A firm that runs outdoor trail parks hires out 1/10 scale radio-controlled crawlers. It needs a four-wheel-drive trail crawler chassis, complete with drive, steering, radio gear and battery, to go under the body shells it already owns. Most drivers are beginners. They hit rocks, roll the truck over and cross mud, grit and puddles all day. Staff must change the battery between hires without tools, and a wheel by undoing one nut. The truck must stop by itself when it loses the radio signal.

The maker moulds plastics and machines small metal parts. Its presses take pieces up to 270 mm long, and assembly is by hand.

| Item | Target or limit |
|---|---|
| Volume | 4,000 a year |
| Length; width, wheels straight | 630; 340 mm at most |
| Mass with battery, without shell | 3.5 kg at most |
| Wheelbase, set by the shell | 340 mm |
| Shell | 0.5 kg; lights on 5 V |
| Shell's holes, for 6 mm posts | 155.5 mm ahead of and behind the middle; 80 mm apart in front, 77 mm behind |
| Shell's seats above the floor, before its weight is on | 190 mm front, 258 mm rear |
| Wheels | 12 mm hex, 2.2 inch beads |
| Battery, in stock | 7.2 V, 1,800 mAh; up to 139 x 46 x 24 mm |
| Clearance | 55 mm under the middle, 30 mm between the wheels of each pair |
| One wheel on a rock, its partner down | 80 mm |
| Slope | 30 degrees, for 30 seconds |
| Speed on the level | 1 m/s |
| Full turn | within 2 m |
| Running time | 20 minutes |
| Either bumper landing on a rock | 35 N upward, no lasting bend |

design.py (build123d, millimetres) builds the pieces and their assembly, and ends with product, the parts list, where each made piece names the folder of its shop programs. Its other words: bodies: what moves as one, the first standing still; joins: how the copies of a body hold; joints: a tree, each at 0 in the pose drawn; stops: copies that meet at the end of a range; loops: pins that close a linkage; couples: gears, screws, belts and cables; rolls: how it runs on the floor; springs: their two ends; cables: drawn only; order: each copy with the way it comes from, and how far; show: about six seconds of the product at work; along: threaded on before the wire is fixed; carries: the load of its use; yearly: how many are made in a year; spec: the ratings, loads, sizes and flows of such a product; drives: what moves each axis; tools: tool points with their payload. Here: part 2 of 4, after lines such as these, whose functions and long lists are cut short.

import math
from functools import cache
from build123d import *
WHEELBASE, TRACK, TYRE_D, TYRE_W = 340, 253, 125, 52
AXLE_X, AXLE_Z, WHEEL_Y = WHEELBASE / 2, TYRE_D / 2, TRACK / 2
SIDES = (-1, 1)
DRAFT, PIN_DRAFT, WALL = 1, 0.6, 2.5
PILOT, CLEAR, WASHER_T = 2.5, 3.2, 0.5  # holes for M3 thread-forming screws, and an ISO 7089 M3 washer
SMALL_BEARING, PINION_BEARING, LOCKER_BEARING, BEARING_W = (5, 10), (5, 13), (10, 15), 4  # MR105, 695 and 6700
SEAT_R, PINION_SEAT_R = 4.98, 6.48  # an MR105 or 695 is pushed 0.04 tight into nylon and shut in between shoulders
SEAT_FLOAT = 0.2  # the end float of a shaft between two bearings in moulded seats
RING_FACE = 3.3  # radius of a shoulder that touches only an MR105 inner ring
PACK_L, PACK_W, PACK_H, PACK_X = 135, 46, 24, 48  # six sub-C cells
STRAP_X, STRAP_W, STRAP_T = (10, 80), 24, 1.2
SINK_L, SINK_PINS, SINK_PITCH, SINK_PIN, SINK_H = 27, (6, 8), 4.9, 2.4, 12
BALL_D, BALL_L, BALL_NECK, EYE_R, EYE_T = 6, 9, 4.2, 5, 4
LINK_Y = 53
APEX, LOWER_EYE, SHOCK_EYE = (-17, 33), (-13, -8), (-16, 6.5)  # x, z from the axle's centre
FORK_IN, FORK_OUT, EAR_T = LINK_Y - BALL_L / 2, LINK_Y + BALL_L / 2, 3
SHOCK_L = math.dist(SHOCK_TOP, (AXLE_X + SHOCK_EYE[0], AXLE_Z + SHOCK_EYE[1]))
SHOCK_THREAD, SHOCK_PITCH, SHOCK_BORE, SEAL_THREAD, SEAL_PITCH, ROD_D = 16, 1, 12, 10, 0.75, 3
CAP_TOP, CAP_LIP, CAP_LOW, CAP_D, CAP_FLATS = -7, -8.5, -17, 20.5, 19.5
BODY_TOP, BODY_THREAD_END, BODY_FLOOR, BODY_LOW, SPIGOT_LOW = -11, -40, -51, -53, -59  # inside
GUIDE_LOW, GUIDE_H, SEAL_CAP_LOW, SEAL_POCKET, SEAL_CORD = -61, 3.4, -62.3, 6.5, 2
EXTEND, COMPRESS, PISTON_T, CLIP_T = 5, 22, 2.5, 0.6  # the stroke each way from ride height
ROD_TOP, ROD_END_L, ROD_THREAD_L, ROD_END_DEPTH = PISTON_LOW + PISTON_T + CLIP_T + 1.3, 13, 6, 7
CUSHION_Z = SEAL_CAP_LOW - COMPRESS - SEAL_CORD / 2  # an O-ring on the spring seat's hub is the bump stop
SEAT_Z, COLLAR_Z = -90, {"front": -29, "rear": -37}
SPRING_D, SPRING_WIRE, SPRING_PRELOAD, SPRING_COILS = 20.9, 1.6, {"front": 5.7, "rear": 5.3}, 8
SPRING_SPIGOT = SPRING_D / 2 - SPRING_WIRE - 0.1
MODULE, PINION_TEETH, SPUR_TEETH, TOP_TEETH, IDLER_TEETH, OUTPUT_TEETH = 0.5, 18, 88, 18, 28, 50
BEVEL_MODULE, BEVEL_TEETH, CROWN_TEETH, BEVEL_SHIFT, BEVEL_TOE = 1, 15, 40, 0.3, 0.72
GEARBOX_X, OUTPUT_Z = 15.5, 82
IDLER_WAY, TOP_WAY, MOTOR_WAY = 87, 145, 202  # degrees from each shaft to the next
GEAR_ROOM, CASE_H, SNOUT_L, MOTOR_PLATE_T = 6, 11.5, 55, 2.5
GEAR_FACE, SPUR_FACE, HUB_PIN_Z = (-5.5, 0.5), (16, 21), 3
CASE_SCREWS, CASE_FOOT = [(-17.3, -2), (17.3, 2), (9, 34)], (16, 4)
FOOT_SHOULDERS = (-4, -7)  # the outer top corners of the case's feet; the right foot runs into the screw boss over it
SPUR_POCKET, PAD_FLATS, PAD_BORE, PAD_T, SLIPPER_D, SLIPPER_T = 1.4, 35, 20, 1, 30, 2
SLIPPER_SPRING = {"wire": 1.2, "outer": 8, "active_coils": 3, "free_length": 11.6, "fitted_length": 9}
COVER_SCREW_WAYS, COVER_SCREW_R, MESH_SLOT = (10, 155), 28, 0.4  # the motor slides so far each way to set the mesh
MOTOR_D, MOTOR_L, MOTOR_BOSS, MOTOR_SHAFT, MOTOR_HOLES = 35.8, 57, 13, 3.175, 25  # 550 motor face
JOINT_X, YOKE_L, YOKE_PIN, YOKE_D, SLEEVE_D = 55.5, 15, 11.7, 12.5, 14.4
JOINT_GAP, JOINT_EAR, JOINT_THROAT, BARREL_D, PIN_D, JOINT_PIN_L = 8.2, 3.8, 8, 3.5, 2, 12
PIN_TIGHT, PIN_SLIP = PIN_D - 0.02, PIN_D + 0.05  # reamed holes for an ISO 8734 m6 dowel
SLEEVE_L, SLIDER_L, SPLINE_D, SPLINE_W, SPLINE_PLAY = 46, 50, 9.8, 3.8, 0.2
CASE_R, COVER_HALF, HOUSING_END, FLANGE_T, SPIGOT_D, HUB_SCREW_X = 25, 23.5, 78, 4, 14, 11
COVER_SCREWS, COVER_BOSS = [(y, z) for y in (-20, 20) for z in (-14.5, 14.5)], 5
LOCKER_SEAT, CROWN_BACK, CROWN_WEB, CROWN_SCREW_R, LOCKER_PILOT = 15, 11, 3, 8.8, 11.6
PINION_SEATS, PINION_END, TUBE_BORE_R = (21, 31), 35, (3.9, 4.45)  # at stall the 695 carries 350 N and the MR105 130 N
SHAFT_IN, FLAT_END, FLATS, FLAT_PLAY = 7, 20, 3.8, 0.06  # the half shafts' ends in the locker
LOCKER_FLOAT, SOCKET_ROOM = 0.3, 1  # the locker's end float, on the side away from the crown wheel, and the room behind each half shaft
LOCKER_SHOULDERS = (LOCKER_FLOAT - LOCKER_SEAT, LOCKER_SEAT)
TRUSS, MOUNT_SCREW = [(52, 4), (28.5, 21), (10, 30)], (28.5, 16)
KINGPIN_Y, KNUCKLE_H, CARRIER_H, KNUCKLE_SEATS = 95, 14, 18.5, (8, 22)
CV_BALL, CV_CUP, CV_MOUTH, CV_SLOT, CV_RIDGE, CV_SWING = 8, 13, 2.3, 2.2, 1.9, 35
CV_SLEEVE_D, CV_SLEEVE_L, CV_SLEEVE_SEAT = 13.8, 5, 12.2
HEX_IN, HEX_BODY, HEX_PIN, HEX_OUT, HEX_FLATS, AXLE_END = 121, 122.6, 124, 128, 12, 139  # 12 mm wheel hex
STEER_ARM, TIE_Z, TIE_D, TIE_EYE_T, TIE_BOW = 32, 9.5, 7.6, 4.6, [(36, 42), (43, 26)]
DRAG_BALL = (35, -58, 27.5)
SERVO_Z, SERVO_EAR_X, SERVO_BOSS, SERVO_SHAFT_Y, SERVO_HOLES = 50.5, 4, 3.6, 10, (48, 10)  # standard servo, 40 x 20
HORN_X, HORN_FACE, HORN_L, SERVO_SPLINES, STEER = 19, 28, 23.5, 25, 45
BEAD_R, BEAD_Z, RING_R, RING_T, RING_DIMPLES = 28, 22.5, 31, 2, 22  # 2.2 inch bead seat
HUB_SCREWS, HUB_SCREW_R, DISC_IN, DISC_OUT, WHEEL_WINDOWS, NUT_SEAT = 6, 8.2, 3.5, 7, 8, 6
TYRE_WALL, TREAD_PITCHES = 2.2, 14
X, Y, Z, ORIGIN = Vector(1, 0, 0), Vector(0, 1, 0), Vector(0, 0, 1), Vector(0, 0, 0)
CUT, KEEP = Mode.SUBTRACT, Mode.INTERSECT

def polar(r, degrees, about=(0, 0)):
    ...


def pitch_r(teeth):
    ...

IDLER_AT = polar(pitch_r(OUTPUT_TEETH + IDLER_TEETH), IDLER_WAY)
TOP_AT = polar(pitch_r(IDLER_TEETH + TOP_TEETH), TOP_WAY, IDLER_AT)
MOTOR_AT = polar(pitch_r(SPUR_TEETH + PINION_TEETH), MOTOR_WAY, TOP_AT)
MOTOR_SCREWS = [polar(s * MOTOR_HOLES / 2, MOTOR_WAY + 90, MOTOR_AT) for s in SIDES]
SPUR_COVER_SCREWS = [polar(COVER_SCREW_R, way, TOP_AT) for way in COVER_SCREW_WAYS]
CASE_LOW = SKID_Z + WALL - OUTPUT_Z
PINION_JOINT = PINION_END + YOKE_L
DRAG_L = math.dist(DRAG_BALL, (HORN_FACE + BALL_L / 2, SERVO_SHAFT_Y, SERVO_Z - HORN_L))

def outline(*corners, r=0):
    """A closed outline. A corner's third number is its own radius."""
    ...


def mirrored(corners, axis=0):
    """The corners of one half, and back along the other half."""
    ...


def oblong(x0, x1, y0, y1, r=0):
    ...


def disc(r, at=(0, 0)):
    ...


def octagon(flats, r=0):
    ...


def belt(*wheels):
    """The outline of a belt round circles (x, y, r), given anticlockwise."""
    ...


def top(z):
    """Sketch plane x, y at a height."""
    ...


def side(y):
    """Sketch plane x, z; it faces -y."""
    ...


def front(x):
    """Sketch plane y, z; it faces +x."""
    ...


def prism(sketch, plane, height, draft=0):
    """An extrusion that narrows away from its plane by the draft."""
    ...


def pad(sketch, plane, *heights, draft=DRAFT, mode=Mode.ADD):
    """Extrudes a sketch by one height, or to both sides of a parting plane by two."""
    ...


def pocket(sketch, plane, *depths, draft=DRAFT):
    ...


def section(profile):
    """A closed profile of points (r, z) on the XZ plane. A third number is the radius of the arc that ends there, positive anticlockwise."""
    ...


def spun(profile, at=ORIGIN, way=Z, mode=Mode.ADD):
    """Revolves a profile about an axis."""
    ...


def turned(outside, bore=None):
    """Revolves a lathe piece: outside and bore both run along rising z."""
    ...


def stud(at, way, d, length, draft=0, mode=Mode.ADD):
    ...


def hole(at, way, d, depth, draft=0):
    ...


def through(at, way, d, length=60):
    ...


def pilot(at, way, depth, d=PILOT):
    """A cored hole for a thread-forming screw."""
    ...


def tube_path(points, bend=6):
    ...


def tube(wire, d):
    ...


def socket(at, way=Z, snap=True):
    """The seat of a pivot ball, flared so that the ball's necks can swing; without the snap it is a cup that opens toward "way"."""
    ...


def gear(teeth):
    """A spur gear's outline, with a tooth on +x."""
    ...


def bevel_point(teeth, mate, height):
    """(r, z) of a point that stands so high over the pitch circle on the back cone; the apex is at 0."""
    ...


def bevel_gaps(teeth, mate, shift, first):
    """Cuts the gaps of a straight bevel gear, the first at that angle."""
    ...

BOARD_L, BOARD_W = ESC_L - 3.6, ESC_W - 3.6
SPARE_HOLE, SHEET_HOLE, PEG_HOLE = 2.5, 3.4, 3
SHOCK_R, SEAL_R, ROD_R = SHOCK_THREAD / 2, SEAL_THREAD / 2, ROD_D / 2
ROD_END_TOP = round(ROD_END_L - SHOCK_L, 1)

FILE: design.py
def make_bladder():
    """A rubber dome with 0.4 ml of air behind it, which takes up the 0.2 ml of oil that the rod displaces"""
    rim, crest = CAP_LIP - 1.5, ROD_TOP + COMPRESS + 1.5
    with BuildPart() as bladder:
        spun([(0, crest), (3.5, crest), (5.5, crest + 2, 2), (5.5, BODY_TOP - 0.15), (7.3, BODY_TOP - 0.15), (7.3, rim), (4.6, rim), (4.6, crest + 2), (3.5, crest + 0.9, -1.1), (0, crest + 0.9)])
    return bladder.part


def make_piston():
    """Two holes meter the silicone oil, which is poured in before the bladder"""
    with BuildPart() as piston:
        pad(disc(SHOCK_BORE / 2 - 0.1), top(0), PISTON_T, draft=0)
        through(ORIGIN, Z, ROD_D + 0.1)
        for s in SIDES:
            through((s * 4.1, 0, 0), Z, 1.2)
    return piston.part


def make_rod_guide():
    """Guides the rod and holds the two O-rings in their pocket"""
    with BuildPart() as guide:
        pad(disc(SEAL_POCKET / 2 - 0.1), top(0), GUIDE_H, draft=0)
        through(ORIGIN, Z, ROD_D + 0.2)
    return guide.part


def make_rod_end():
    shank = ROD_END_TOP + SHOCK_L
    with BuildPart() as end:
        pad(belt((0, 0, 4.7), (0, 5, 2.4)), side(0), EYE_T / 2, -EYE_T / 2)
        spun([(0, 4.2), (1.8, 4.2), (3.1, 7), (3.1, shank), (0, shank)])
        socket(ORIGIN, Y)
        hole((0, 0, shank), -Z, ROD_D, ROD_END_DEPTH)
        spun([(0, 0), (PILOT / 2, 0), (PILOT / 2, 0.9), (0, 1.65)], (0, 0, shank - ROD_END_DEPTH), -Z, CUT)
    return end.part


def make_spring_seat():
    """z = 0 under the spring; it sits on the rod end, and its hub carries the bump stop."""
    low, high = ROD_END_TOP - SEAT_Z, CUSHION_Z - SEAL_CORD / 2 - SEAT_Z
    with BuildPart() as seat:
        spun([(1.6, low), (3.25, low), (3.25, low - 1.5), (4.6, low - 1.5), (9, -1.5), (10.7, -1.5), (10.7, 0), (SPRING_SPIGOT, 0), (SPRING_SPIGOT - 0.1, 2.5), (7.4, 2.5), (7.2, -1),
              (4, low + 1.6), (3.2, low + 1.6), (3, high), (1.8, high), (1.6, low + 1.6)])
    return seat.part


def spring(end):
    with BuildPart() as coil:
        pad(disc(SPRING_D / 2), top(0), COLLAR_Z[end] - SEAT_Z, draft=0)
        hole(ORIGIN, Z, SPRING_D - 2 * SPRING_WIRE, COLLAR_Z[end] - SEAT_Z)
    return coil.part


def make_front_spring():
    return spring("front")


def make_rear_spring():
    return spring("rear")


# ======== Transmission
SHAFT_R = SMALL_BEARING[0] / 2
GEAR_ROOMS = [((0, 0), pitch_r(OUTPUT_TEETH) + 1.1), (IDLER_AT, pitch_r(IDLER_TEETH) + 1.1), (TOP_AT, pitch_r(TOP_TEETH) + 1.3)]
SEAT_END = GEAR_ROOM + BEARING_W
REAR_SEAT, CASE_SPIGOT = SNOUT_L - 1.5 - BEARING_W, 4.8


def gear_case(way):
    """One half of the case; way is 1 for the front half, whose deeper seats leave the shafts their end float, and -1 for the rear one."""
    seat = SEAT_END + SEAT_FLOAT if way > 0 else SEAT_END
    with BuildPart() as case:
        for at, r in GEAR_ROOMS:
            pad(disc(r + 2, at), top(0), way * (GEAR_ROOM + 2))
            pad(disc(7.2, at), top(way * GEAR_ROOM), way * (CASE_H - GEAR_ROOM))
        for at in CASE_SCREWS:
            pad(disc(3.4, at), top(0), way * CASE_H)
        pad(outline(CASE_SCREWS[2], TOP_AT, IDLER_AT), top(0), way * 2)
        pad(belt((*CASE_SCREWS[2], 1.2), (*IDLER_AT, 1.2)), top(0), way * (GEAR_ROOM + 1.5))
        for s, shoulder in zip(SIDES, FOOT_SHOULDERS):
            pad(outline((s * 12.8, CASE_LOW), (s * 19.2, CASE_LOW), (s * 19.2, shoulder), (s * 12.8, -4)), top(0), way * 7.2, draft=PIN_DRAFT)
        if way < 0:
            spun([(0, GEAR_ROOM), (8, GEAR_ROOM), (7.2, SNOUT_L), (0, SNOUT_L)], ORIGIN, -Z)
        for at, r in GEAR_ROOMS:
            pocket(disc(r, at), top(0), way * GEAR_ROOM)
        for at, _ in GEAR_ROOMS:
            if way < 0 and at == (0, 0):
                spun([(0, 0), (5.8, 0), (5.2, REAR_SEAT - 0.4), (SEAT_R, REAR_SEAT), (SEAT_R, REAR_SEAT + BEARING_W), (4.2, REAR_SEAT + BEARING_W), (4.2, SNOUT_L), (0, SNOUT_L)], ORIGIN, -Z, CUT)
                continue
            floor = CASE_H if way > 0 and at != IDLER_AT else SEAT_END + 0.4
            spun([(0, GEAR_ROOM), (5.3, GEAR_ROOM), (SEAT_R, GEAR_ROOM + 0.3), (SEAT_R, seat), (4.2, seat), (4.2, floor), (0, floor)], (*at, 0), way * Z, CUT)
        for at in CASE_SCREWS:  # spigots on the rear half locate the front one
            if way < 0:
                stud((*at, 0), Z, CASE_SPIGOT, 1.2, DRAFT)
                pilot((*at, 1.2), -Z, CASE_H + 1.3, PILOT + 0.1)
            else:
                hole((*at, 0), Z, CASE_SPIGOT + 0.1, 1.4, DRAFT)
                hole((*at, 0), Z, CLEAR + 0.2, CASE_H, PIN_DRAFT)
        for s in SIDES:
            pilot((s * CASE_FOOT[0], CASE_LOW, way * CASE_FOOT[1]), Y, 8.5)
    return case.part


def make_front_case():
    return gear_case(1)


def make_rear_case():
    return gear_case(-1)


def motor_plate_edge():
    with BuildSketch() as edge:
        add(belt((*MOTOR_AT, 17), (*CASE_SCREWS[0], 4.5), (0, 0, 8), (*CASE_SCREWS[1], 4.5), (*SPUR_COVER_SCREWS[0], 4.5), (*TOP_AT, 24.5), (*SPUR_COVER_SCREWS[1], 4.5)))
    return edge.face()


def motor_plate_openings():
    """Holes for the shafts and screws, and slots for the motor."""
    slots = [belt(*[(*polar(s * MESH_SLOT, MOTOR_WAY, at), d / 2) for s in SIDES]) for at, d in ((MOTOR_AT, MOTOR_BOSS + 0.3), *[(at, SHEET_HOLE) for at in MOTOR_SCREWS])]
    return [disc(3.5), disc(3.5, TOP_AT), *[disc(CLEAR / 2, at) for at in CASE_SCREWS + SPUR_COVER_SCREWS], *slots]


def make_motor_plate():
    with BuildPart() as plate:
        pad(motor_plate_edge(), top(0), MOTOR_PLATE_T, draft=0)
        for opening in motor_plate_openings():
            pocket(opening, top(0), MOTOR_PLATE_T, draft=0)
    return plate.part


COVER_ROOMS = [(TOP_AT, pitch_r(SPUR_TEETH) + 1.2, 8.5), (TOP_AT, SLIPPER_D / 2 + 1.2, 9.5), (TOP_AT, 5.7, 24.5), (MOTOR_AT, 6.9, 13.5)]  # centre, radius, depth


def make_spur_cover():
    with BuildPart() as cover:
        for at, r, depth in COVER_ROOMS:
            pad(disc(r + 1.3, at), top(0), depth + 1.4)
        for at, way in zip(SPUR_COVER_SCREWS, COVER_SCREW_WAYS):
            pad(belt((*at, 3.2), (*polar(COVER_SCREW_R - 5, way, TOP_AT), 2)), top(0), 9.4)
        for at, r, depth in COVER_ROOMS:
            pocket(disc(r, at), top(0), depth)
        for at in SPUR_COVER_SCREWS:
            pilot((*at, 0), Z, 8.1)
    return cover.part


def tip_r(teeth):
    return pitch_r(teeth) + MODULE


def gear_blank(teeth, low, high):
    """The outside of a gear between two bearings, from its rear journal to its front one."""
    return [(SHAFT_R, -GEAR_ROOM), (RING_FACE, -GEAR_ROOM), (RING_FACE, low), (tip_r(teeth), low), (tip_r(teeth), high), (RING_FACE, high), (RING_FACE, GEAR_ROOM), (SHAFT_R, GEAR_ROOM)]


def cut_teeth(teeth, low, high):
    pocket(disc(tip_r(teeth) + 1) - gear(teeth), top(low), high - low, draft=0)


PAD_SEATS = (SPUR_FACE[0] + SPUR_POCKET - PAD_T, SPUR_FACE[1] - SPUR_POCKET)
SLIPPER_SEATS, SPRING_WASHER = (PAD_SEATS[0] - SLIPPER_T, PAD_SEATS[1] + PAD_T), (9, 0.8)
SLIPPER_END = SLIPPER_SEATS[1] + SLIPPER_T + SLIPPER_SPRING["fitted_length"]
TOP_FLATS, TOP_END = (SLIPPER_SEATS[0], SLIPPER_END - 1.6), 38
JOURNAL_END = [(SHAFT_R - 0.3, -SEAT_END), (SHAFT_R, 0.3 - SEAT_END)]
IDLER_OUT = [*JOURNAL_END, *gear_blank(IDLER_TEETH, *GEAR_FACE), (SHAFT_R, SEAT_END - 0.3), (SHAFT_R - 0.3, SEAT_END)]
TOP_SHAFT_OUT = [*JOURNAL_END, *gear_blank(TOP_TEETH, *GEAR_FACE), (SHAFT_R, TOP_FLATS[1]), (1.5, TOP_FLATS[1]), (1.5, TOP_END - 0.3), (1.2, TOP_END)]
OUTPUT_GEAR_OUT = [(tip_r(OUTPUT_TEETH), GEAR_FACE[0]), (tip_r(OUTPUT_TEETH), GEAR_FACE[1]), (5.2, GEAR_FACE[1]), (5.2, GEAR_ROOM - 0.5)]
OUTPUT_GEAR_BORE = [(3.015, GEAR_FACE[0]), (3.015, GEAR_ROOM - 0.5)]
OUTPUT_ENDS = [s * (JOINT_X - JOINT_THROAT - 0.3) - GEARBOX_X for s in SIDES]
OUTPUT_PINS = [s * (JOINT_X - YOKE_PIN) - GEARBOX_X for s in SIDES]
OUTPUT_SHAFT_OUT = [(SHAFT_R - 0.3, OUTPUT_ENDS[0]), (SHAFT_R, OUTPUT_ENDS[0] + 0.3), (SHAFT_R, -REAR_SEAT), (3, -REAR_SEAT), (3, GEAR_ROOM), (SHAFT_R, GEAR_ROOM),
                    (SHAFT_R, OUTPUT_ENDS[1] - 0.3), (SHAFT_R - 0.3, OUTPUT_ENDS[1])]
PINION_FACE, PINION_TOP, SET_SCREW_Z = (SPUR_FACE[0] - 0.3, SPUR_FACE[1] + 0.3), 26.5, 24
PINION_OUT = [(tip_r(PINION_TEETH), PINION_FACE[0]), (tip_r(PINION_TEETH), PINION_FACE[1]), (3.8, PINION_FACE[1]), (3.8, PINION_TOP)]
PINION_BORE = [(1.6, PINION_FACE[0]), (1.6, PINION_TOP)]


def make_idler():
    with BuildPart() as idler:
        turned(IDLER_OUT)
        cut_teeth(IDLER_TEETH, *GEAR_FACE)
    return idler.part


def make_top_shaft():
    with BuildPart() as shaft:
        turned(TOP_SHAFT_OUT)
        cut_teeth(TOP_TEETH, *GEAR_FACE)
        cut_flats(*TOP_FLATS)
    return shaft.part


def make_output_gear():
    with BuildPart() as wheel:
        turned(OUTPUT_GEAR_OUT, OUTPUT_GEAR_BORE)
        cut_teeth(OUTPUT_TEETH, *GEAR_FACE)
        through((0, 0, HUB_PIN_Z), X, PIN_SLIP)
    return wheel.part


def make_output_shaft():
    with BuildPart() as shaft:
        turned(OUTPUT_SHAFT_OUT)
        through((0, 0, HUB_PIN_Z), X, PIN_TIGHT)
        for z in OUTPUT_PINS:
            through((0, 0, z), X, PIN_SLIP)
    return shaft.part


def make_motor_pinion():
    with BuildPart() as pinion:
        turned(PINION_OUT, PINION_BORE)
        cut_teeth(PINION_TEETH, *PINION_FACE)
        hole((0, 0, SET_SCREW_Z), X, 3, 5)
    return pinion.part


def make_spur():
    """Turns freely on the top shaft; its two pockets drive the slipper's pads."""
    low, high = SPUR_FACE
    with BuildPart() as spur:
        pad(gear(SPUR_TEETH), top(low), high - low, draft=0)
        for z, depth in ((low, SPUR_POCKET), (high, -SPUR_POCKET)):
            pocket(octagon(PAD_FLATS + 0.25, 0.6), top(z), depth)
        pad(disc(4.5), top((low + high) / 2), 1.9, -1.9)
        through(ORIGIN, Z, 2 * SHAFT_R + 0.15)
    return spur.part


def make_slipper_pad():
    with BuildPart() as lining:
        pad(octagon(PAD_FLATS, 1), top(0), PAD_T, draft=0)
        through(ORIGIN, Z, PAD_BORE)
    return lining.part


def slipper_bore():
    return two_flats(0.1)


def make_slipper_plate():
    """Slides on the top shaft's flats."""
    with BuildPart() as plate:
        pad(disc(SLIPPER_D / 2), top(0), SLIPPER_T, draft=0)
        pocket(slipper_bore(), top(0), SLIPPER_T, draft=0)
    return plate.part


def make_slipper_spring():
    d, wire, length = (SLIPPER_SPRING[size] for size in ("outer", "wire", "fitted_length"))
    with BuildPart() as coil:
        stud(ORIGIN, Z, d, length)
        hole(ORIGIN, Z, d - 2 * wire, length)
    return coil.part


# ======== Centre shafts: z from the middle of the universal joint
def fork(d, length, pin):
    """A round body with two ears across x."""
    spun([(0, -JOINT_EAR), (d / 2, -JOINT_EAR), (d / 2, length), (0, length)])
    ears = outline(*mirrored([(JOINT_EAR, -JOINT_EAR, JOINT_EAR - 0.1), (JOINT_EAR, 4.4), (d / 2 + 0.5, JOINT_THROAT + 1), (d / 2 + 0.5, length + 1)]))
    pad(ears, front(0), d, -d, draft=0, mode=KEEP)
    pocket(oblong(-JOINT_GAP / 2, JOINT_GAP / 2, -2 * JOINT_EAR, JOINT_THROAT, 0.8), side(0), d, -d, draft=-PIN_DRAFT)
    through(ORIGIN, X, pin)


def splines(play=0):
    far, near = SPLINE_D / 2 + play, SPLINE_W / 2 + play
    root = 0.8 - play
    return outline(*mirrored([(near, -far), (near, -near, root), (far, -near), (far, near), (near, near, root), (near, far)]))


def make_yoke():
    """On an axle, its boss stops short of the pinion's bearing by the end float."""
    with BuildPart() as yoke:
        fork(YOKE_D, YOKE_L - 0.5, PIN_SLIP)
        stud((0, 0, YOKE_L - 0.5), Z, 2 * RING_FACE, 0.5 - SEAT_FLOAT)
        hole((0, 0, JOINT_THROAT - 1), Z, 5.05, YOKE_L)
        through((0, 0, YOKE_PIN), X, PIN_SLIP)
        hole((0, 0, YOKE_PIN), X, 3, YOKE_D)
    return yoke.part


def make_shaft_sleeve():
    with BuildPart() as sleeve:
        fork(SLEEVE_D, SLEEVE_L, BARREL_D + 0.2)
        pocket(splines(SPLINE_PLAY - 0.1), top(SLEEVE_L), JOINT_THROAT + 3 - SLEEVE_L, draft=PIN_DRAFT - 0.05)
    return sleeve.part


SLIDER_ROOT = JOINT_THROAT + 3.5


def make_shaft_slider():
    with BuildPart() as slider:
        fork(SLEEVE_D, SLIDER_ROOT, BARREL_D + 0.2)
        pad(splines(), top(SLIDER_ROOT), SLIDER_L - SLIDER_ROOT, draft=PIN_DRAFT - 0.05)
    return slider.part


BLOCK_SIZE = JOINT_GAP - 0.2
JOINT_BLOCK_OUT = [(BLOCK_SIZE / 2, -BLOCK_SIZE / 2), (BLOCK_SIZE / 2, BLOCK_SIZE / 2)]
BARREL_BORE, LONG_BARREL, SHORT_BARREL, BARREL_SLOT, PIN_LEAD_IN = BARREL_D + 0.05, 14, 6.8, (1, 0.8), 2.7
JOINT_BLOCK_BORE = [(BARREL_BORE / 2, -BLOCK_SIZE / 2), (BARREL_BORE / 2, BLOCK_SIZE / 2 - 0.4), (BARREL_BORE / 2 + 0.4, BLOCK_SIZE / 2)]


def barrel_out(length):
    return [(BARREL_D / 2 - 0.3, -length / 2), (BARREL_D / 2, 0.3 - length / 2), (BARREL_D / 2, length / 2 - 0.3), (BARREL_D / 2 - 0.3, length / 2)]


def barrel(length):
    with BuildPart() as piece:
        turned(barrel_out(length))
        through(ORIGIN, X, PIN_SLIP)
    return piece.part


def make_joint_barrel():
    """Slips into its block; a screwdriver in its slot turns its countersunk hole toward the pin, which is pressed into the block and locks it."""
    width, depth = BARREL_SLOT
    with BuildPart() as piece:
        add(barrel(LONG_BARREL))
        pocket(oblong(-BARREL_D, BARREL_D, -width / 2, width / 2), top(LONG_BARREL / 2), -depth, draft=0)
        spun([(0, 0), (PIN_LEAD_IN / 2, 0), (0, PIN_LEAD_IN / 2)], X * BARREL_D / 2, -X, CUT)
    return piece.part


def make_cv_barrel():
    return barrel(SHORT_BARREL)


def make_joint_block():
    with BuildPart() as block:
        turned(JOINT_BLOCK_OUT, JOINT_BLOCK_BORE)
        through(ORIGIN, X, PIN_TIGHT)
    return block.part


# ======== Axle
def case_profile(*half):
    """A profile (r, y) that is the same on both sides of the axle's middle."""
    return [(0, half[-1][1]), *half[::-1], *[(r, -y) for r, y in half], (0, -half[-1][1])]


CASE_OUT = [(CASE_R, 10.5), (CASE_R - 1, 13), (21.5, 14.9), (12, 18.5), (10, 21), (9, COVER_HALF)]
CASE_IN = [(CASE_R - 2.6, 10.5), (21, 11.9), (13.5, LOCKER_SEAT - 0.3), (LOCKER_BEARING[1] / 2, LOCKER_SEAT), (LOCKER_BEARING[1] / 2, LOCKER_SEAT + BEARING_W),
           (6.4, LOCKER_SEAT + BEARING_W), (6.4, LOCKER_SEAT + BEARING_W + 0.5), (TUBE_BORE_R[0], LOCKER_SEAT + BEARING_W + 0.5)]


def hub_flange(grow=0):
    return belt((HUB_SCREW_X, 0, 3.6 + grow), (0, 0, 9.5 + grow), (-HUB_SCREW_X, 0, 3.6 + grow), (0, -0.01, 9.5 + grow))


def web(sketch, y0, y1, at):
    """A plate across the axle that is y0 to y1 thick at x = at, and thins away from the parting."""
    lean = math.tan(math.radians(PIN_DRAFT)) * math.copysign(1, y1 - y0)
    wedge = outline(*mirrored([(0, y0 - lean * abs(at)), (30, y0 + lean * (30 - abs(at))), (30, y1 - lean * (30 - abs(at))), (0, y1 + lean * abs(at))]))
    add(prism(sketch, side(100), 200) & prism(wedge, top(-30), 60))

def make_axle_housing():
    seat, snout, (near, far) = SEAT_R, PINION_END, PINION_SEATS
    ear_x = (LOWER_EYE[0] + SHOCK_EYE[0]) / 2
    with BuildPart() as housing:
        spun(case_profile(*CASE_OUT, (8, HOUSING_END - 1)), ORIGIN, Y)
        stud((-15, 0, 0), -X, 19.5, snout - 15, 5)
        pad(outline(*mirrored(TRUSS)), front(0), -3)
        stud((APEX[0], 0, 12), Z, 6.6, APEX[1] - BALL_L / 2 - 12, DRAFT)
        for s in SIDES:
            stud((0, s * MOUNT_SCREW[0], MOUNT_SCREW[1]), -X, 6.4, 9.5, DRAFT)
            for y0, y1 in ((FORK_IN - EAR_T, FORK_IN), (FORK_OUT, FORK_OUT + EAR_T)):
                web(belt((0, 0, 12.9), (*SHOCK_EYE, 4.5), (*LOWER_EYE, 4.5)), s * y0, s * y1, ear_x)
            web(hub_flange(), s * (HOUSING_END - 8), s * (HOUSING_END + 2), 0)
            pocket(oblong(-20, 20, -20, 20), side(s * HOUSING_END), -s * 5, draft=0)
        for y, z in COVER_SCREWS:
            pad(belt((y, z, 3.2), (y * 0.8, z * 0.7, 3)), front(0), -9)
        pocket(oblong(-COVER_HALF, COVER_HALF, -40, 40), front(0), 30, draft=-DRAFT)
        spun(case_profile(*CASE_IN, (TUBE_BORE_R[1], HOUSING_END - FLANGE_T), (SPIGOT_D / 2, HOUSING_END - FLANGE_T), (SPIGOT_D / 2, HOUSING_END - 0.4), (SPIGOT_D / 2 + 0.4, HOUSING_END)), ORIGIN, Y, CUT)
        spun([(0, 10), (9.6, 10), (9.4, near), (PINION_SEAT_R + 0.3, near), (PINION_SEAT_R, near + 0.3), (PINION_SEAT_R, near + BEARING_W), (5.6, near + BEARING_W),
              (4.2, far - 1), (4.2, far), (seat, far), (seat, snout - 0.3), (seat + 0.3, snout), (0, snout)], ORIGIN, -X, CUT)
        pilot((APEX[0], 0, APEX[1] - BALL_L / 2), -Z, 8.5)
        for y, z in COVER_SCREWS:
            pilot((0, y, z), -X, 7.8)
        for s in SIDES:
            pilot((0, s * MOUNT_SCREW[0], MOUNT_SCREW[1]), -X, 10)
            for x, z in (LOWER_EYE, SHOCK_EYE):
                through((x, s * LINK_Y, z), Y, CLEAR, 20)
            for e in SIDES:
                pilot((e * HUB_SCREW_X, s * HOUSING_END, 0), -s * Y, 9)
    return housing.part


def make_axle_cover():
    with BuildPart() as cover:
        spun(case_profile(*CASE_OUT), ORIGIN, Y)
        for y, z in COVER_SCREWS:
            pad(belt((y, z, 3.2), (y * 0.8, z * 0.7, 3)), front(0), COVER_BOSS)
        pad(oblong(0.15 - COVER_HALF, COVER_HALF - 0.15, -40, 40), front(0), 30, mode=KEEP)
        spun(case_profile(*CASE_IN, (TUBE_BORE_R[0], COVER_HALF)), ORIGIN, Y, CUT)
        for y, z in COVER_SCREWS:
            hole((0, y, z), X, CLEAR, COVER_BOSS, -PIN_DRAFT)
            hole((COVER_BOSS, y, z), X, 6, 20, -DRAFT)
    return cover.part


BEVEL_BACK, BEVEL_END, BEVEL_PIN = BEVEL_MODULE * CROWN_TEETH / 2, PINION_JOINT - JOINT_THROAT - 0.3, PINION_JOINT - YOKE_PIN


def make_bevel_pinion():
    """z from the apex of the pitch cones"""
    r, z = bevel_point(BEVEL_TEETH, CROWN_TEETH, (1 + BEVEL_SHIFT) * BEVEL_MODULE)
    with BuildPart() as pinion:
        spun([(0, z * BEVEL_TOE), (r * BEVEL_TOE, z * BEVEL_TOE), (r * BEVEL_BACK / z, BEVEL_BACK), (0, BEVEL_BACK)])
        bevel_gaps(BEVEL_TEETH, CROWN_TEETH, BEVEL_SHIFT, 180 / BEVEL_TEETH)
        spun([(0, BEVEL_BACK), (RING_FACE, BEVEL_BACK), (RING_FACE, PINION_SEATS[0]), (SHAFT_R, PINION_SEATS[0]), (SHAFT_R, BEVEL_END - 0.3), (SHAFT_R - 0.3, BEVEL_END), (0, BEVEL_END)])
        hole((0, 0, z * BEVEL_TOE), Z, 4, 3.5, 3)
        through((0, 0, BEVEL_PIN), X, PIN_SLIP)
    return pinion.part


CROWN_SCREWS = [polar(CROWN_SCREW_R, 45 + 90 * k) for k in range(4)]


def make_crown_wheel():
    """z from the apex of the pitch cones"""
    r, z = bevel_point(CROWN_TEETH, BEVEL_TEETH, (1 - BEVEL_SHIFT) * BEVEL_MODULE)
    web_z, bore = CROWN_BACK - CROWN_WEB, LOCKER_PILOT / 2 + 0.05
    with BuildPart() as crown:
        spun([(bore, web_z), (r * BEVEL_TOE - 1.2, web_z), (r * BEVEL_TOE, z * BEVEL_TOE), (r, z), (r + 0.1, CROWN_BACK), (bore, CROWN_BACK)])
        bevel_gaps(CROWN_TEETH, BEVEL_TEETH, -BEVEL_SHIFT, 0)
        for at in CROWN_SCREWS:
            through((*at, 0), Z, 2.7)
    return crown.part


def two_flats(play=0):
    with BuildSketch() as shape:
        Circle(SHAFT_R + play)
        Rectangle(10, FLATS + 2 * play, mode=KEEP)
    return shape.face()


def make_locker():
    """Joins both half shafts to the crown wheel; they bear along the whole of its parallel, hardened sockets"""
    end, journal, shoulder = LOCKER_SEAT + BEARING_W, LOCKER_BEARING[0] / 2, LOCKER_PILOT / 2
    low, high = LOCKER_SHOULDERS
    with BuildPart() as locker:
        turned([(journal - 0.3, -end), (journal, 0.3 - end), (journal, low), (shoulder - 0.3, low), (shoulder, CROWN_BACK), (12, CROWN_BACK), (12, high - 1),
                (shoulder - 0.3, high - 1), (shoulder - 0.3, high), (journal, high), (journal, end - 0.3), (journal - 0.3, end)])
        for s in SIDES:
            pocket(two_flats(FLAT_PLAY), top(s * end), s * (SHAFT_IN - SOCKET_ROOM - end), draft=0)
            spun([(0, 0), (SHAFT_R + 0.5, 0), (0, SHAFT_R + 0.5)], Z * s * end, -s * Z, CUT)
            hole((0, 0, s * SHAFT_IN), -s * Z, 3.4, SHAFT_IN, PIN_DRAFT)
        for at in CROWN_SCREWS:
            hole((*at, CROWN_BACK), Z, 2.5, 3)
    return locker.part


def axle_tip(base=0):
    """The end of a shaft that takes the wheel hex and the M4 nut."""
    return [(SHAFT_R, HEX_OUT - 0.5 - base), (2, HEX_OUT - 0.5 - base), (2, AXLE_END - 0.5 - base), (1.5, AXLE_END - base)]


CV_NECK = 2.1
CV_NECK_Z = KINGPIN_Y - math.sqrt(CV_BALL**2 / 4 - CV_NECK**2)
SHAFT_START = [(SHAFT_R - 0.3, SHAFT_IN), (SHAFT_R, SHAFT_IN + 0.3)]
REAR_SHAFT_OUT = [*SHAFT_START, (SHAFT_R, FLAT_END + 4), (3, FLAT_END + 4), (3, HEX_IN - BEARING_W), (SHAFT_R, HEX_IN - BEARING_W), *axle_tip()]
FRONT_SHAFT_OUT = [*SHAFT_START, (SHAFT_R, KINGPIN_Y - 10), (CV_NECK, KINGPIN_Y - 8), (CV_NECK, CV_NECK_Z), (CV_BALL / 2, KINGPIN_Y, CV_BALL / 2), (2.4, KINGPIN_Y + 3.2, CV_BALL / 2)]
CUP_R = CV_BALL / 2 + 0.05
CV_SLEEVE_END = CV_SLEEVE_L - CV_MOUTH
CUP_SEAT = [(CV_SLEEVE_SEAT / 2 - 0.3, -CV_MOUTH), (CV_SLEEVE_SEAT / 2, 0.3 - CV_MOUTH), (CV_SLEEVE_SEAT / 2, CV_SLEEVE_END), (CV_CUP / 2, CV_SLEEVE_END)]
STUB_OUT = [*CUP_SEAT, (CV_CUP / 2, KNUCKLE_SEATS[0] - 2.5), (RING_FACE, KNUCKLE_SEATS[0] - 0.5), (RING_FACE, KNUCKLE_SEATS[0]), (SHAFT_R, KNUCKLE_SEATS[0]), *axle_tip(KINGPIN_Y)]
STUB_BORE = [(CUP_R + 0.7, -CV_MOUTH), (CUP_R, 0.7 - CV_MOUTH), (CUP_R, CUP_R + 0.2), (0, CUP_R + 0.2)]
CV_SLEEVE_OUT, CV_SLEEVE_BORE = ([(d / 2, -CV_MOUTH), (d / 2, CV_SLEEVE_END)] for d in (CV_SLEEVE_D, CV_SLEEVE_SEAT - 0.03))
SPACER_OUT, SPACER_BORE = ([(r, KNUCKLE_SEATS[0] + BEARING_W), (r, KNUCKLE_SEATS[1])] for r in (RING_FACE, SHAFT_R + 0.05))


def cut_flats(low=SHAFT_IN, high=FLAT_END):
    for s in SIDES:
        pocket(oblong(-5, 5, s * FLATS / 2, s * 5), top(low), high - low, draft=0)


def make_rear_shaft():
    """z from the axle's middle"""
    with BuildPart() as shaft:
        turned(REAR_SHAFT_OUT)
        cut_flats()
        through((0, 0, HEX_PIN), X, PIN_SLIP)
    return shaft.part


def cv_slot(reach):
    """The slit in which the joint's pin swings: y, z."""
    ridge = KINGPIN_Y - CV_RIDGE
    return [(-reach, ridge - reach * math.tan(math.radians(CV_SWING))), (0, ridge), (reach, ridge - reach * math.tan(math.radians(CV_SWING)))]


def make_front_shaft():
    """z from the axle's middle; the ball lies on the kingpin's axis"""
    with BuildPart() as shaft:
        turned(FRONT_SHAFT_OUT)
        cut_flats()
        pocket(outline(*cv_slot(6), (6, KINGPIN_Y + 6), (-6, KINGPIN_Y + 6)), front(-CV_SLOT / 2), CV_SLOT, draft=0)
        through((0, 0, KINGPIN_Y), X, BARREL_D + 0.05)
    return shaft.part


def make_stub_axle():
    """z from the kingpin"""
    with BuildPart() as stub:
        turned(STUB_OUT)
        spun([(0, -CV_MOUTH), *STUB_BORE], mode=CUT)
        through(ORIGIN, Y, PIN_TIGHT)
        through((0, 0, HEX_PIN - KINGPIN_Y), X, PIN_SLIP)
    return stub.part


def make_cv_sleeve():
    """Pressed over the stub's cup, it shuts in the joint's pin"""
    with BuildPart() as sleeve:
        turned(CV_SLEEVE_OUT, CV_SLEEVE_BORE)
    return sleeve.part


def make_bearing_spacer():
    """Between the inner rings in a knuckle; it carries the wheel nut's force past the balls"""
    with BuildPart() as spacer:
        turned(SPACER_OUT, SPACER_BORE)
    return spacer.part


def hexagon(flats):
    return outline(*[polar(flats / 2 / math.cos(math.pi / 6), 60 * k) for k in range(6)])


HEX_PROFILE = [(RING_FACE, HEX_IN), (RING_FACE, HEX_BODY), (7, HEX_BODY), (7, HEX_OUT)]
HEX_SLOT, HEX_SLOT_END = PIN_D + 0.1, HEX_PIN + PIN_D / 2 + 0.1


def make_drive_hex():
    """z from the axle's middle"""
    with BuildPart() as piece:
        turned(HEX_PROFILE, [(SHAFT_R + 0.025, HEX_IN), (SHAFT_R + 0.025, HEX_OUT)])
        pad(hexagon(HEX_FLATS), top(HEX_IN), 10, draft=0, mode=KEEP)
        pocket(oblong(-8, 8, -HEX_SLOT / 2, HEX_SLOT / 2), top(HEX_IN), HEX_SLOT_END - HEX_IN, draft=0)
    return piece.part


def hub_base():
    """The flange and spigot that a hub or carrier stands on: y from the housing's end."""
    pad(hub_flange(), side(0), -FLANGE_T)
    spun([(0, -FLANGE_T), (SPIGOT_D / 2 - 0.5, -FLANGE_T), (SPIGOT_D / 2 - 0.12, 0.4 - FLANGE_T), (SPIGOT_D / 2 - 0.08, 0), (0, 0)], ORIGIN, Y)


def make_rear_hub():
    """The tube that carries a rear wheel's bearing"""
    seat = HEX_IN - HOUSING_END
    with BuildPart() as hub:
        hub_base()
        stud(ORIGIN, Y, 15.8, seat + 1.3, DRAFT)
        spun([(0, -FLANGE_T), (5.6, -FLANGE_T), (5.15, seat - BEARING_W - 0.3), (SEAT_R, seat - BEARING_W), (SEAT_R, seat), (4.2, seat), (4.2, seat + 2), (0, seat + 2)], ORIGIN, Y, CUT)
        for s in SIDES:
            hole((s * HUB_SCREW_X, 0, 0), Y, CLEAR, FLANGE_T, -PIN_DRAFT)
    return hub.part


KINGPIN_OFF, KINGPIN_D = KINGPIN_Y - HOUSING_END, 4


def make_carrier():
    """The C that holds a knuckle"""
    gap, tip = KNUCKLE_H + 0.15, KINGPIN_OFF + 5
    with BuildPart() as carrier:
        hub_base()
        c = outline(*mirrored([(0, CARRIER_H + 0.2), (tip, CARRIER_H - 0.05), (tip, gap + 0.05), (FLANGE_T, gap - 0.15, 2)], 1))
        plan = outline((-7.5, 0), (7.5, 0), (5, tip, 4.2), (-5, tip, 4.2))
        add(prism(c, front(-10), 20) & prism(plan, top(-20), 40))
        spun([(0, -FLANGE_T), (5.3, -FLANGE_T), (SEAT_R, 0.3 - FLANGE_T), (SEAT_R, 0), (4.2, 0), (4.3, FLANGE_T + 1), (0, FLANGE_T + 1)], ORIGIN, Y, CUT)
        through((0, KINGPIN_OFF, 0), Z, KINGPIN_D + 0.2)
        for s in SIDES:
            hole((s * HUB_SCREW_X, 0, 0), Y, CLEAR, FLANGE_T, -PIN_DRAFT)
    return carrier.part


KINGPIN_SHOULDER = CARRIER_H - KNUCKLE_H + 0.3
ARM_HALF = TIE_Z - KINGPIN_SHOULDER / 2


def make_knuckle():
    """y outward from the kingpin. The inner bearing locates the stub, and the outer one floats. Turned over, it serves the other side"""
    inner, outer = KNUCKLE_SEATS
    with BuildPart() as knuckle:
        spun([(0, -4), (9.8, -4), (10, -2), (9.7, inner - 1), (7.6, inner + 3), (7.2, outer + BEARING_W), (0, outer + BEARING_W)], ORIGIN, Y)
        stud((0, 0, -KNUCKLE_H), Z, 7.6, 2 * KNUCKLE_H)
        pad(outline((6, -2.5), (6, 8), (STEER_ARM, 3), (STEER_ARM, -2.5)), top(0), 2.2, -2.2, draft=0)
        stud((STEER_ARM, 0, -ARM_HALF), Z, 7, 2 * ARM_HALF)
        spun([(0, -4), (7.8, -4), (7.4, -2.5), (7.15, inner - 2), (SEAT_R, inner), (SEAT_R, inner + BEARING_W), (4.2, inner + BEARING_W), (4.32, outer - SEAT_FLOAT), (SEAT_R, outer - SEAT_FLOAT),
              (SEAT_R, outer + BEARING_W - 0.3), (5.3, outer + BEARING_W), (0, outer + BEARING_W)], ORIGIN, Y, CUT)
        for s in SIDES:
            pilot((0, 0, s * KNUCKLE_H), -s * Z, 7.5)
            pilot((STEER_ARM, 0, s * ARM_HALF), -s * Z, ARM_HALF)
    return knuckle.part


# ======== Steering, in the front axle's coordinates
TIE_END = (STEER_ARM, KINGPIN_Y)
SERVO_SCREWS = [(s * SERVO_HOLES[0] / 2, SERVO_Z + e * SERVO_HOLES[1] / 2) for s in SIDES for e in SIDES]


def make_tie_rod():
    """Its plain eyes turn on shoulder screws, so that it cannot roll; the servo's whole force shortens it by 0.4."""
    (x, y), post = TIE_END, DRAG_BALL[2] - BALL_L / 2 - TIE_Z
    line = [(x + 0.6, y - 8), *TIE_BOW]
    with BuildPart() as rod:
        tube(tube_path(mirrored([(*point, 0) for point in line], 1), 20), TIE_D)
        stud((*DRAG_BALL[:2], 0), Z, 6.8, post, DRAFT)
        outer, inner = (mirrored([(u + s * 1.1, v - 2 * (k == 0)) for k, (u, v) in enumerate(line)], 1) for s in (1, -1))
        pocket(outline(*outer, *inner[::-1]), top(1), -6, draft=-DRAFT)  # cored from below
        for s in SIDES:
            pad(belt((x, s * y, 4.7), (x + 0.6, s * (y - 7.5), 3.2)), top(0), TIE_EYE_T / 2, -TIE_EYE_T / 2)
            through((x, s * y, 0), Z, KINGPIN_D + 0.1, TIE_D)
        pilot((*DRAG_BALL[:2], post), -Z, 10)
    return rod.part


DRAG_ENDS = (ROD_END_L - ROD_THREAD_L, round(DRAG_L) - ROD_END_L + ROD_THREAD_L)
DRAG_OUT = [(ROD_R - 0.35, DRAG_ENDS[0]), (ROD_R, DRAG_ENDS[0] + 0.35), (ROD_R, DRAG_ENDS[1] - 0.35), (ROD_R - 0.35, DRAG_ENDS[1])]


def make_drag_link():
    """z from the horn's ball. It is screwed into two rod ends, which stand crosswise and set the wheels straight"""
    with BuildPart() as link:
        turned(DRAG_OUT)
    return link.part


def make_servo_mount():
    """Stands on the front of the axle's truss."""
    (y, z), wide, bar = MOUNT_SCREW, SERVO_HOLES[0] / 2, SERVO_Z - 10.3
    face = front(SERVO_EAR_X)
    with BuildPart() as mount:
        pad(outline(*mirrored([(wide + 1, bar - 9, 3), (y - 3.5, z - 3.5, 3.4), (y + 3.5, z - 3.5, 3.4), (y + 3.5, z + 6), (wide + 4.2, bar - 8), (wide + 4.2, bar + 20.3, 1.5),
                               (wide - 3.7, bar + 20.3, 1), (wide - 3.7, bar)])), face, -SERVO_EAR_X)
        for s in SIDES:
            pad(oblong(s * (wide - 3.5), s * (wide + 4), bar - 5, bar + 20, 1), front(0), -2.2)
            gusset = outline((-2, bar - 4.8), (-9, bar - 4.6), (-9, bar + 4, 2), (-4.5, bar + 9, 8), (-2, bar + 19))
            add(prism(gusset, side(s * wide), -s * 5) & prism(oblong(s * (wide + 1.6), s * (wide + 3.9), bar - 6, bar + 20), front(-2), -8, DRAFT))
            through((0, s * y, z), X, CLEAR)
        for y, z in SERVO_SCREWS:
            stud((-2, y, z), -X, 6.2, SERVO_BOSS - 2, DRAFT)
            pilot((SERVO_EAR_X, y, z), -X, SERVO_EAR_X + SERVO_BOSS + 0.5)
    return mount.part


def servo_spline(play=0):
    """The standard 25-tooth servo spline."""
    return outline(*[polar(r + play, 360 * (k + f) / SERVO_SPLINES) for k in range(SERVO_SPLINES) for r, f in ((2.95, 0), (2.65, 0.5))])


def make_horn():
    """z along the servo's shaft, from the horn's back; the arm points along +x."""
    face = HORN_FACE - HORN_X
    with BuildPart() as horn:
        pad(belt((0, 0, 5.5), (HORN_L, 0, 3.6)), top(2), 3.5)
        stud((0, 0, 2), -Z, 9.5, 2, DRAFT)
        stud((HORN_L, 0, 2), Z, 6.6, face - 2, DRAFT)
        pocket(servo_spline(0.03), top(0), 3, draft=0)
        through(ORIGIN, Z, CLEAR)
        pilot((HORN_L, 0, face), -Z, 8)
    return horn.part


# ======== Wheel
CARCASS = [(BEAD_R, BEAD_Z), (RING_R + 0.5, BEAD_Z), (52, 23, -55), (58.6, 14, -12), (59.5, 0)]
LINING = [(BEAD_R, BEAD_Z - 3), (RING_R, BEAD_Z - TYRE_WALL), (42, 21.7), (51, 21), (54.7, 18), (56.4, 13.6), (59.5 - TYRE_WALL, 0)]
TREAD = [(45, TYRE_W / 2), (55.5, TYRE_W / 2), (58.6, 23), (59.2, 20.6), (60.6, 20), (62, 15), (TYRE_D / 2, 0)]
# The blocks of one pitch: degrees round the tyre, and the outline on the tread (along, across). The other half has them turned half round.
BLOCKS = [(0, [(-4.3, 30), (-4.3, 17), (-3, 11.5), (1, 10), (4.3, 13), (4.3, 30)]),
          (13, [(-2.3, 30), (-2.3, 18), (-3.6, 13), (0, 12), (2.3, 16), (2.3, 30)]),
          (6.5, [(-3, 7.5), (-4, 3), (-0.5, 0.8), (4, 2), (2.5, 5), (3, 9.5), (0, 10)]),
          (18, [(-4.5, 8.5), (-4, 3.5), (-0.5, 1.5), (4, 2.5), (4.5, 6), (0.5, 6), (-1, 10)])]
SIDE_PADS = [(0, [(45, -2.6), (52, -3.2), (52, 3.2), (45, 2.6)]), (13, [(42.5, -1.2), (52, -1.7), (52, 1.7), (42.5, 1.2)])]


def tyre_solid(half, inner):
    """Revolves a profile that runs from one bead over the crown to the other."""
    points = [*half, *[(a[0], -a[1], *b[2:]) for a, b in zip(half[-2::-1], half[::-1])]]
    return Solid.revolve(section([*points, (inner, points[-1][1]), (inner, points[0][1])]), 360, Axis.Z)


def make_tyre():
    pitch = 360 / TREAD_PITCHES
    crown = Rot(0, 0, 180) * tyre_solid(TREAD, 44)
    lugs = [Rot(0, 0, angle) * (prism(outline(*shape), front(50), 14, 2) & crown) for angle, shape in BLOCKS]
    lugs += [Rot(0, 0, angle) * prism(outline(*shape), top(BEAD_Z - 1), 2.8, 3) for angle, shape in SIDE_PADS]
    with BuildPart() as tyre:
        add(Rot(0, 0, 3) * tyre_solid(CARCASS, BEAD_R - 1))
        add([Rot(0, 0, pitch * k + turn) * Rot(flip, 0, 0) * lug for k in range(TREAD_PITCHES) for flip, turn in ((0, 0), (180, pitch / 2)) for lug in lugs])
        add(tyre_solid(LINING, BEAD_R - 2), mode=CUT)
        through(ORIGIN, Z, 2 * BEAD_R)
    return tyre.part


def make_tyre_foam():
    """Fills the tyre"""
    with BuildPart() as foam:
        spun([(BEAD_R + 0.7, -BEAD_Z + 3.3), (50, -BEAD_Z + 2.6), (56, -12.5, 9), (56.9, 0), (56, 12.5), (50, BEAD_Z - 2.6, 9), (BEAD_R + 0.7, BEAD_Z - 3.3), (BEAD_R + 0.2, 0)])
    return foam.part


HUB_SCREWS_AT = [polar(HUB_SCREW_R, 360 * (k + 0.5) / HUB_SCREWS) for k in range(HUB_SCREWS)]
RING_SEAT, HUB_SCREW_SEAT = 26.4, DISC_OUT - 1.5


def make_rim():
    back = -BEAD_Z - RING_T
    with BuildPart() as rim:
        spun([(2.1, DISC_IN), (13, DISC_IN), (14, DISC_IN - 1), (25, DISC_IN - 1), (25.6, back), (RING_R, back), (RING_R, -BEAD_Z), (BEAD_R + 0.25, -BEAD_Z), (BEAD_R - 0.2, BEAD_Z),
              (RING_SEAT, BEAD_Z), (RING_SEAT, BEAD_Z - 2.5), (24.9, BEAD_Z - 2.5), (24.8, 16.5), (24, 16), (23.7, 8), (21, DISC_IN + 1.3, -3.3), (14.3, DISC_IN + 1.3), (13.3, DISC_OUT),
              (5.3, DISC_OUT), (5.1, NUT_SEAT), (2.1, NUT_SEAT)])
        for k in range(WHEEL_WINDOWS):
            pocket(Rot(0, 0, 360 * k / WHEEL_WINDOWS) * outline((15, -3.2), (21.6, -5), (21.6, 5), (15, 3.2), r=2.5), top(0), DISC_OUT, draft=-DRAFT)
        for at in HUB_SCREWS_AT:
            through((*at, 0), Z, 2.2, 2 * DISC_OUT)
            hole((*at, HUB_SCREW_SEAT), Z, 4.1, 2)
    return rim.part


def make_bead_ring():
    with BuildPart() as ring:
        spun([(25.2, BEAD_Z - 2.3), (RING_SEAT - 0.1, BEAD_Z - 2.3), (RING_SEAT - 0.1, BEAD_Z), (RING_R, BEAD_Z), (RING_R, BEAD_Z + RING_T - 0.4), (RING_R - 0.4, BEAD_Z + RING_T), (26, BEAD_Z + RING_T), (25.2, BEAD_Z + 1)])
        with Locations(top(BEAD_Z + RING_T)), PolarLocations(28.4, RING_DIMPLES):
            Cylinder(1.1, 2, mode=CUT)
    return ring.part


HEX_FLOOR = HEX_OUT - WHEEL_Y


def make_wheel_hub():
    """Takes the 12 mm hex behind the rim"""
    with BuildPart() as hub:
        pad(disc(11.3), top(DISC_IN), -7)
        pocket(hexagon(HEX_FLATS + 0.15), top(HEX_FLOOR), -6, draft=-PIN_DRAFT)
        through(ORIGIN, Z, 4.2)
        for at in HUB_SCREWS_AT:
            pilot((*at, DISC_IN), -Z, 8, 1.65)
    return hub.part


# ======== Bought parts
def hex_socket(z, flats, depth):
    pocket(hexagon(flats), top(z), -depth, draft=0)


def shank(d, length, start=0):
    return [(0, -length), (d * 0.38, -length), (d / 2, d * 0.12 - length), (d / 2, start)]


@cache
def button_screw(length, d=3, shoulder=0):
    """ISO 7380 head; a kingpin screw has a plain shoulder under it."""
    head, high = 0.95 * d + 0.4 * bool(shoulder), 0.55 * d
    neck = [(KINGPIN_D / 2, -shoulder), (KINGPIN_D / 2, 0)] if shoulder else []
    with BuildPart() as screw:
        spun([*shank(d, length, -shoulder), *neck, (head, 0), (head, 0.25), (0.4 * d, high, 1.1 * d), (0, high)])
        hex_socket(high, d / 1.5, 1.1)
    return screw.part


def make_sunk_screw():
    with BuildPart() as screw:
        spun([*shank(3, 10, -1.86), (3.35, 0), (0, 0)])
        hex_socket(0, 2, 1.2)
    return screw.part


def make_wheel_screw():
    with BuildPart() as screw:
        spun([*shank(2, 8), (1.9, 0), (1.9, 1.8), (1.7, 2), (0, 2)])
        hex_socket(2, 1.5, 1.1)
    return screw.part


def make_set_screw():
    with BuildPart() as screw:
        spun([*shank(3, 3), (0, 0)])
        hex_socket(0, 1.5, 1.2)
    return screw.part


def make_screw_pin():
    with BuildPart() as screw:
        spun([*shank(PIN_D, YOKE_D - 0.5, -2.8), (1.5, -2.8), (1.5, 0), (0, 0)])
        hex_socket(0, 1.5, 1.2)
    return screw.part


def lock_nut(d, flats, hex_h, height):
    with BuildPart() as nut:
        pad(hexagon(flats), top(0), hex_h, draft=0)
        turned([(flats * 0.47, hex_h), (flats * 0.47, height - 0.5), (flats * 0.4, height)])
        through(ORIGIN, Z, d)
    return nut.part


def washer(d, thickness):
    with BuildPart() as ring:
        turned([(d / 2, 0), (d / 2, thickness)], [(CLEAR / 2, 0), (CLEAR / 2, thickness)])
    return ring.part


def dowel(length):
    with BuildPart() as pin:
        turned([(0.8, 0), (1, 0.2), (1, length - 0.2), (0.8, length)])
    return pin.part


def inner_ring(size):
    bore = size[0] / 2
    with BuildPart() as ring:
        turned([(bore + 0.9, 0), (bore + 0.9, BEARING_W)], [(bore, 0), (bore, BEARING_W)])
    return ring.part


def outer_ring(size):
    """With its two rubber seals."""
    seal, land, rim = size[0] / 2 + 0.93, size[1] / 2 - 0.7, size[1] / 2
    with BuildPart() as ring:
        turned([(rim, 0), (rim, BEARING_W)], [(land, 0), (land, 0.2), (seal, 0.2), (seal, BEARING_W - 0.2), (land, BEARING_W - 0.2), (land, BEARING_W)])
    return ring.part


def o_ring(bore, cord):
    with BuildPart() as ring:
        Torus((bore + cord) / 2, cord / 2)
    return ring.part


def make_e_clip():
    with BuildPart() as clip:
        pad(disc(3), top(0), CLIP_T, draft=0)
        through(ORIGIN, Z, 2.3)
        pocket(outline((0, -1), (1, -1), (3.2, -1.6), (3.2, 1.6), (1, 1), (0, 1)), top(0), CLIP_T, draft=0)
    return clip.part


MOTOR_TAGS, MOTOR_FLAT, SERVO_NOSE, SERVO_BACK = [polar(13.5, a) for a in (75, 255)], 1.25, HORN_X - 1, -21
MOTOR_VENT, MOTOR_DIMPLE = (108, -40), (172, -9.5)  # degrees and z of the can's two cooling slots, and of the dimples that hold its magnets


def make_motor_can():
    """550 size; the shaft leaves along +z from its face."""
    r = MOTOR_D / 2
    with BuildPart() as can:
        turned([(5, -MOTOR_L - 3.5), (5, -MOTOR_L), (r - 0.6, -MOTOR_L), (r, 0.6 - MOTOR_L), (r, -1), (r - 1, 0), (MOTOR_BOSS / 2, 0), (MOTOR_BOSS / 2, 3.5)])
        hole((0, 0, 4), -Z, MOTOR_SHAFT + 0.1, MOTOR_L + 8)
        hole((0, 0, -6), -Z, 23.5, MOTOR_L - 12)
        for s in SIDES:
            hole((*polar(s * MOTOR_HOLES / 2, MOTOR_WAY + 90), 0), -Z, 3, 4.5)
            vent = Plane((0, 0, MOTOR_VENT[1]), x_dir=(*polar(1, MOTOR_VENT[0] + 90), 0), z_dir=(*polar(s, MOTOR_VENT[0]), 0))
            pocket(belt((-6, 0, 1.5), (6, 0, 1.5)), vent.offset(r), -8, draft=0)
            hole((*polar(s * r, MOTOR_DIMPLE[0]), MOTOR_DIMPLE[1]), (*polar(-s, MOTOR_DIMPLE[0]), 0), 2.4, 0.8)
        for x, y in MOTOR_TAGS:
            pad(oblong(x - 2, x + 2, y - 0.4, y + 0.4), top(-MOTOR_L), -4, draft=0)
    return can.part


def make_motor_rotor():
    with BuildPart() as rotor:
        turned([(MOTOR_SHAFT / 2, -MOTOR_L - 3), (MOTOR_SHAFT / 2, 6.1 - MOTOR_L), (11.4, 6.1 - MOTOR_L), (11.4, -6.1), (MOTOR_SHAFT / 2, -6.1), (MOTOR_SHAFT / 2, PINION_TOP - CASE_H)])
        pocket(oblong(MOTOR_FLAT, 3, -2, 2), top(5), 20, draft=0)
    return rotor.part


def make_servo_case():
    """The aluminium middle of the servo, in the front axle's coordinates."""
    with BuildPart() as case:
        pad(oblong(-20, 20, SERVO_Z - 10, SERVO_Z + 10, 1), front(SERVO_BACK + 2), SERVO_EAR_X - SERVO_BACK - 3, draft=0)
    return case.part


def make_servo_base():
    with BuildPart() as case:
        pad(oblong(-20, 20, SERVO_Z - 10, SERVO_Z + 10, 1), front(SERVO_BACK), 2, draft=0)
    return case.part


def make_servo_top():
    """Its plastic gear case, with the mounting ears."""
    with BuildPart() as case:
        pad(oblong(-20, 20, SERVO_Z - 10, SERVO_Z + 10, 1), front(SERVO_EAR_X - 1), 12, draft=0)
        pad(oblong(-27.3, 27.3, SERVO_Z - 9.3, SERVO_Z + 9.3, 1.5), front(SERVO_EAR_X), 2.5, draft=0)
        pad(belt((-8, SERVO_Z, 8.5), (SERVO_SHAFT_Y, SERVO_Z, 9)), front(SERVO_EAR_X + 11), 1.5, draft=0)
        stud((SERVO_EAR_X + 11, SERVO_SHAFT_Y, SERVO_Z), X, 12, SERVO_NOSE - SERVO_EAR_X - 11)
        hole((SERVO_NOSE, SERVO_SHAFT_Y, SERVO_Z), -X, 6.1, 2)
        hole((SERVO_NOSE - 2, SERVO_SHAFT_Y, SERVO_Z), -X, 10.1, 4.1)
        for y, z in SERVO_SCREWS:
            through((SERVO_EAR_X, y, z), X, 3.4, 6)
    return case.part


def make_servo_output():
    """z from the horn's back."""
    with BuildPart() as shaft:
        turned([(5, -7.05), (5, -3.05), (3, -3.05), (3, 0)])
        pad(servo_spline(), top(0), 3, draft=0)
        hole((0, 0, 3), -Z, 3, 6.5)
    return shaft.part


def make_pack():
    with BuildPart() as pack:
        pad(oblong(-PACK_W / 2, PACK_W / 2, 0, PACK_H, PACK_H / 2 - 0.5), front(-PACK_L / 2), PACK_L, draft=0)
        fillet(pack.faces().filter_by(Axis.X).edges(), 1.5)
    return pack.part


def strap_path(out):
    half, low = PACK_W / 2 + out, -WALL - out
    return outline(*mirrored([(half, low, 0.4 + out), (half, PACK_H + out, PACK_H / 2 - 0.5 + out)]))


def strap(tab_l, lift):
    """Hook-and-loop tape with its buckle and tab, round the pack and the tray's floor."""
    over = PACK_H + STRAP_T
    with BuildPart() as tape:
        pad(strap_path(STRAP_T), front(-STRAP_W / 2), STRAP_W, draft=0)
        pocket(strap_path(0), front(-STRAP_W / 2), STRAP_W, draft=0)
        pad(belt((-19, over - 1.3, 2.6), (-18.5, over - 1, 2.6)), front(-STRAP_W / 2), STRAP_W, draft=0)
        pad(belt((-11, over + 2.6, 3), (6, over + 0.4, 1.2)), front(-STRAP_W / 2), STRAP_W, draft=0)
        for s in SIDES:
            pad(belt((-22, over - 3, 1.4), (-11, over + 3.4, 1.4)), front(s * STRAP_W / 2), s * 2, draft=0)
        tab = outline((4, over), (6, over - 0.4), (tab_l, over + lift), (tab_l, over + lift + STRAP_T), (4, over + STRAP_T))
        add(prism(tab, front(-20), 40) & prism(oblong(-STRAP_W / 2 + 1, STRAP_W / 2 - 1, -10, tab_l, 10), top(0), 40))
    return tape.part


def block(length, width, height, r=0.8):
    with BuildPart() as piece:
        pad(oblong(-length / 2, length / 2, -width / 2, width / 2, r), top(0), height, draft=0)
    return piece.part


THERMAL_PAD = (SINK_L - 1, BOARD_W - 2)
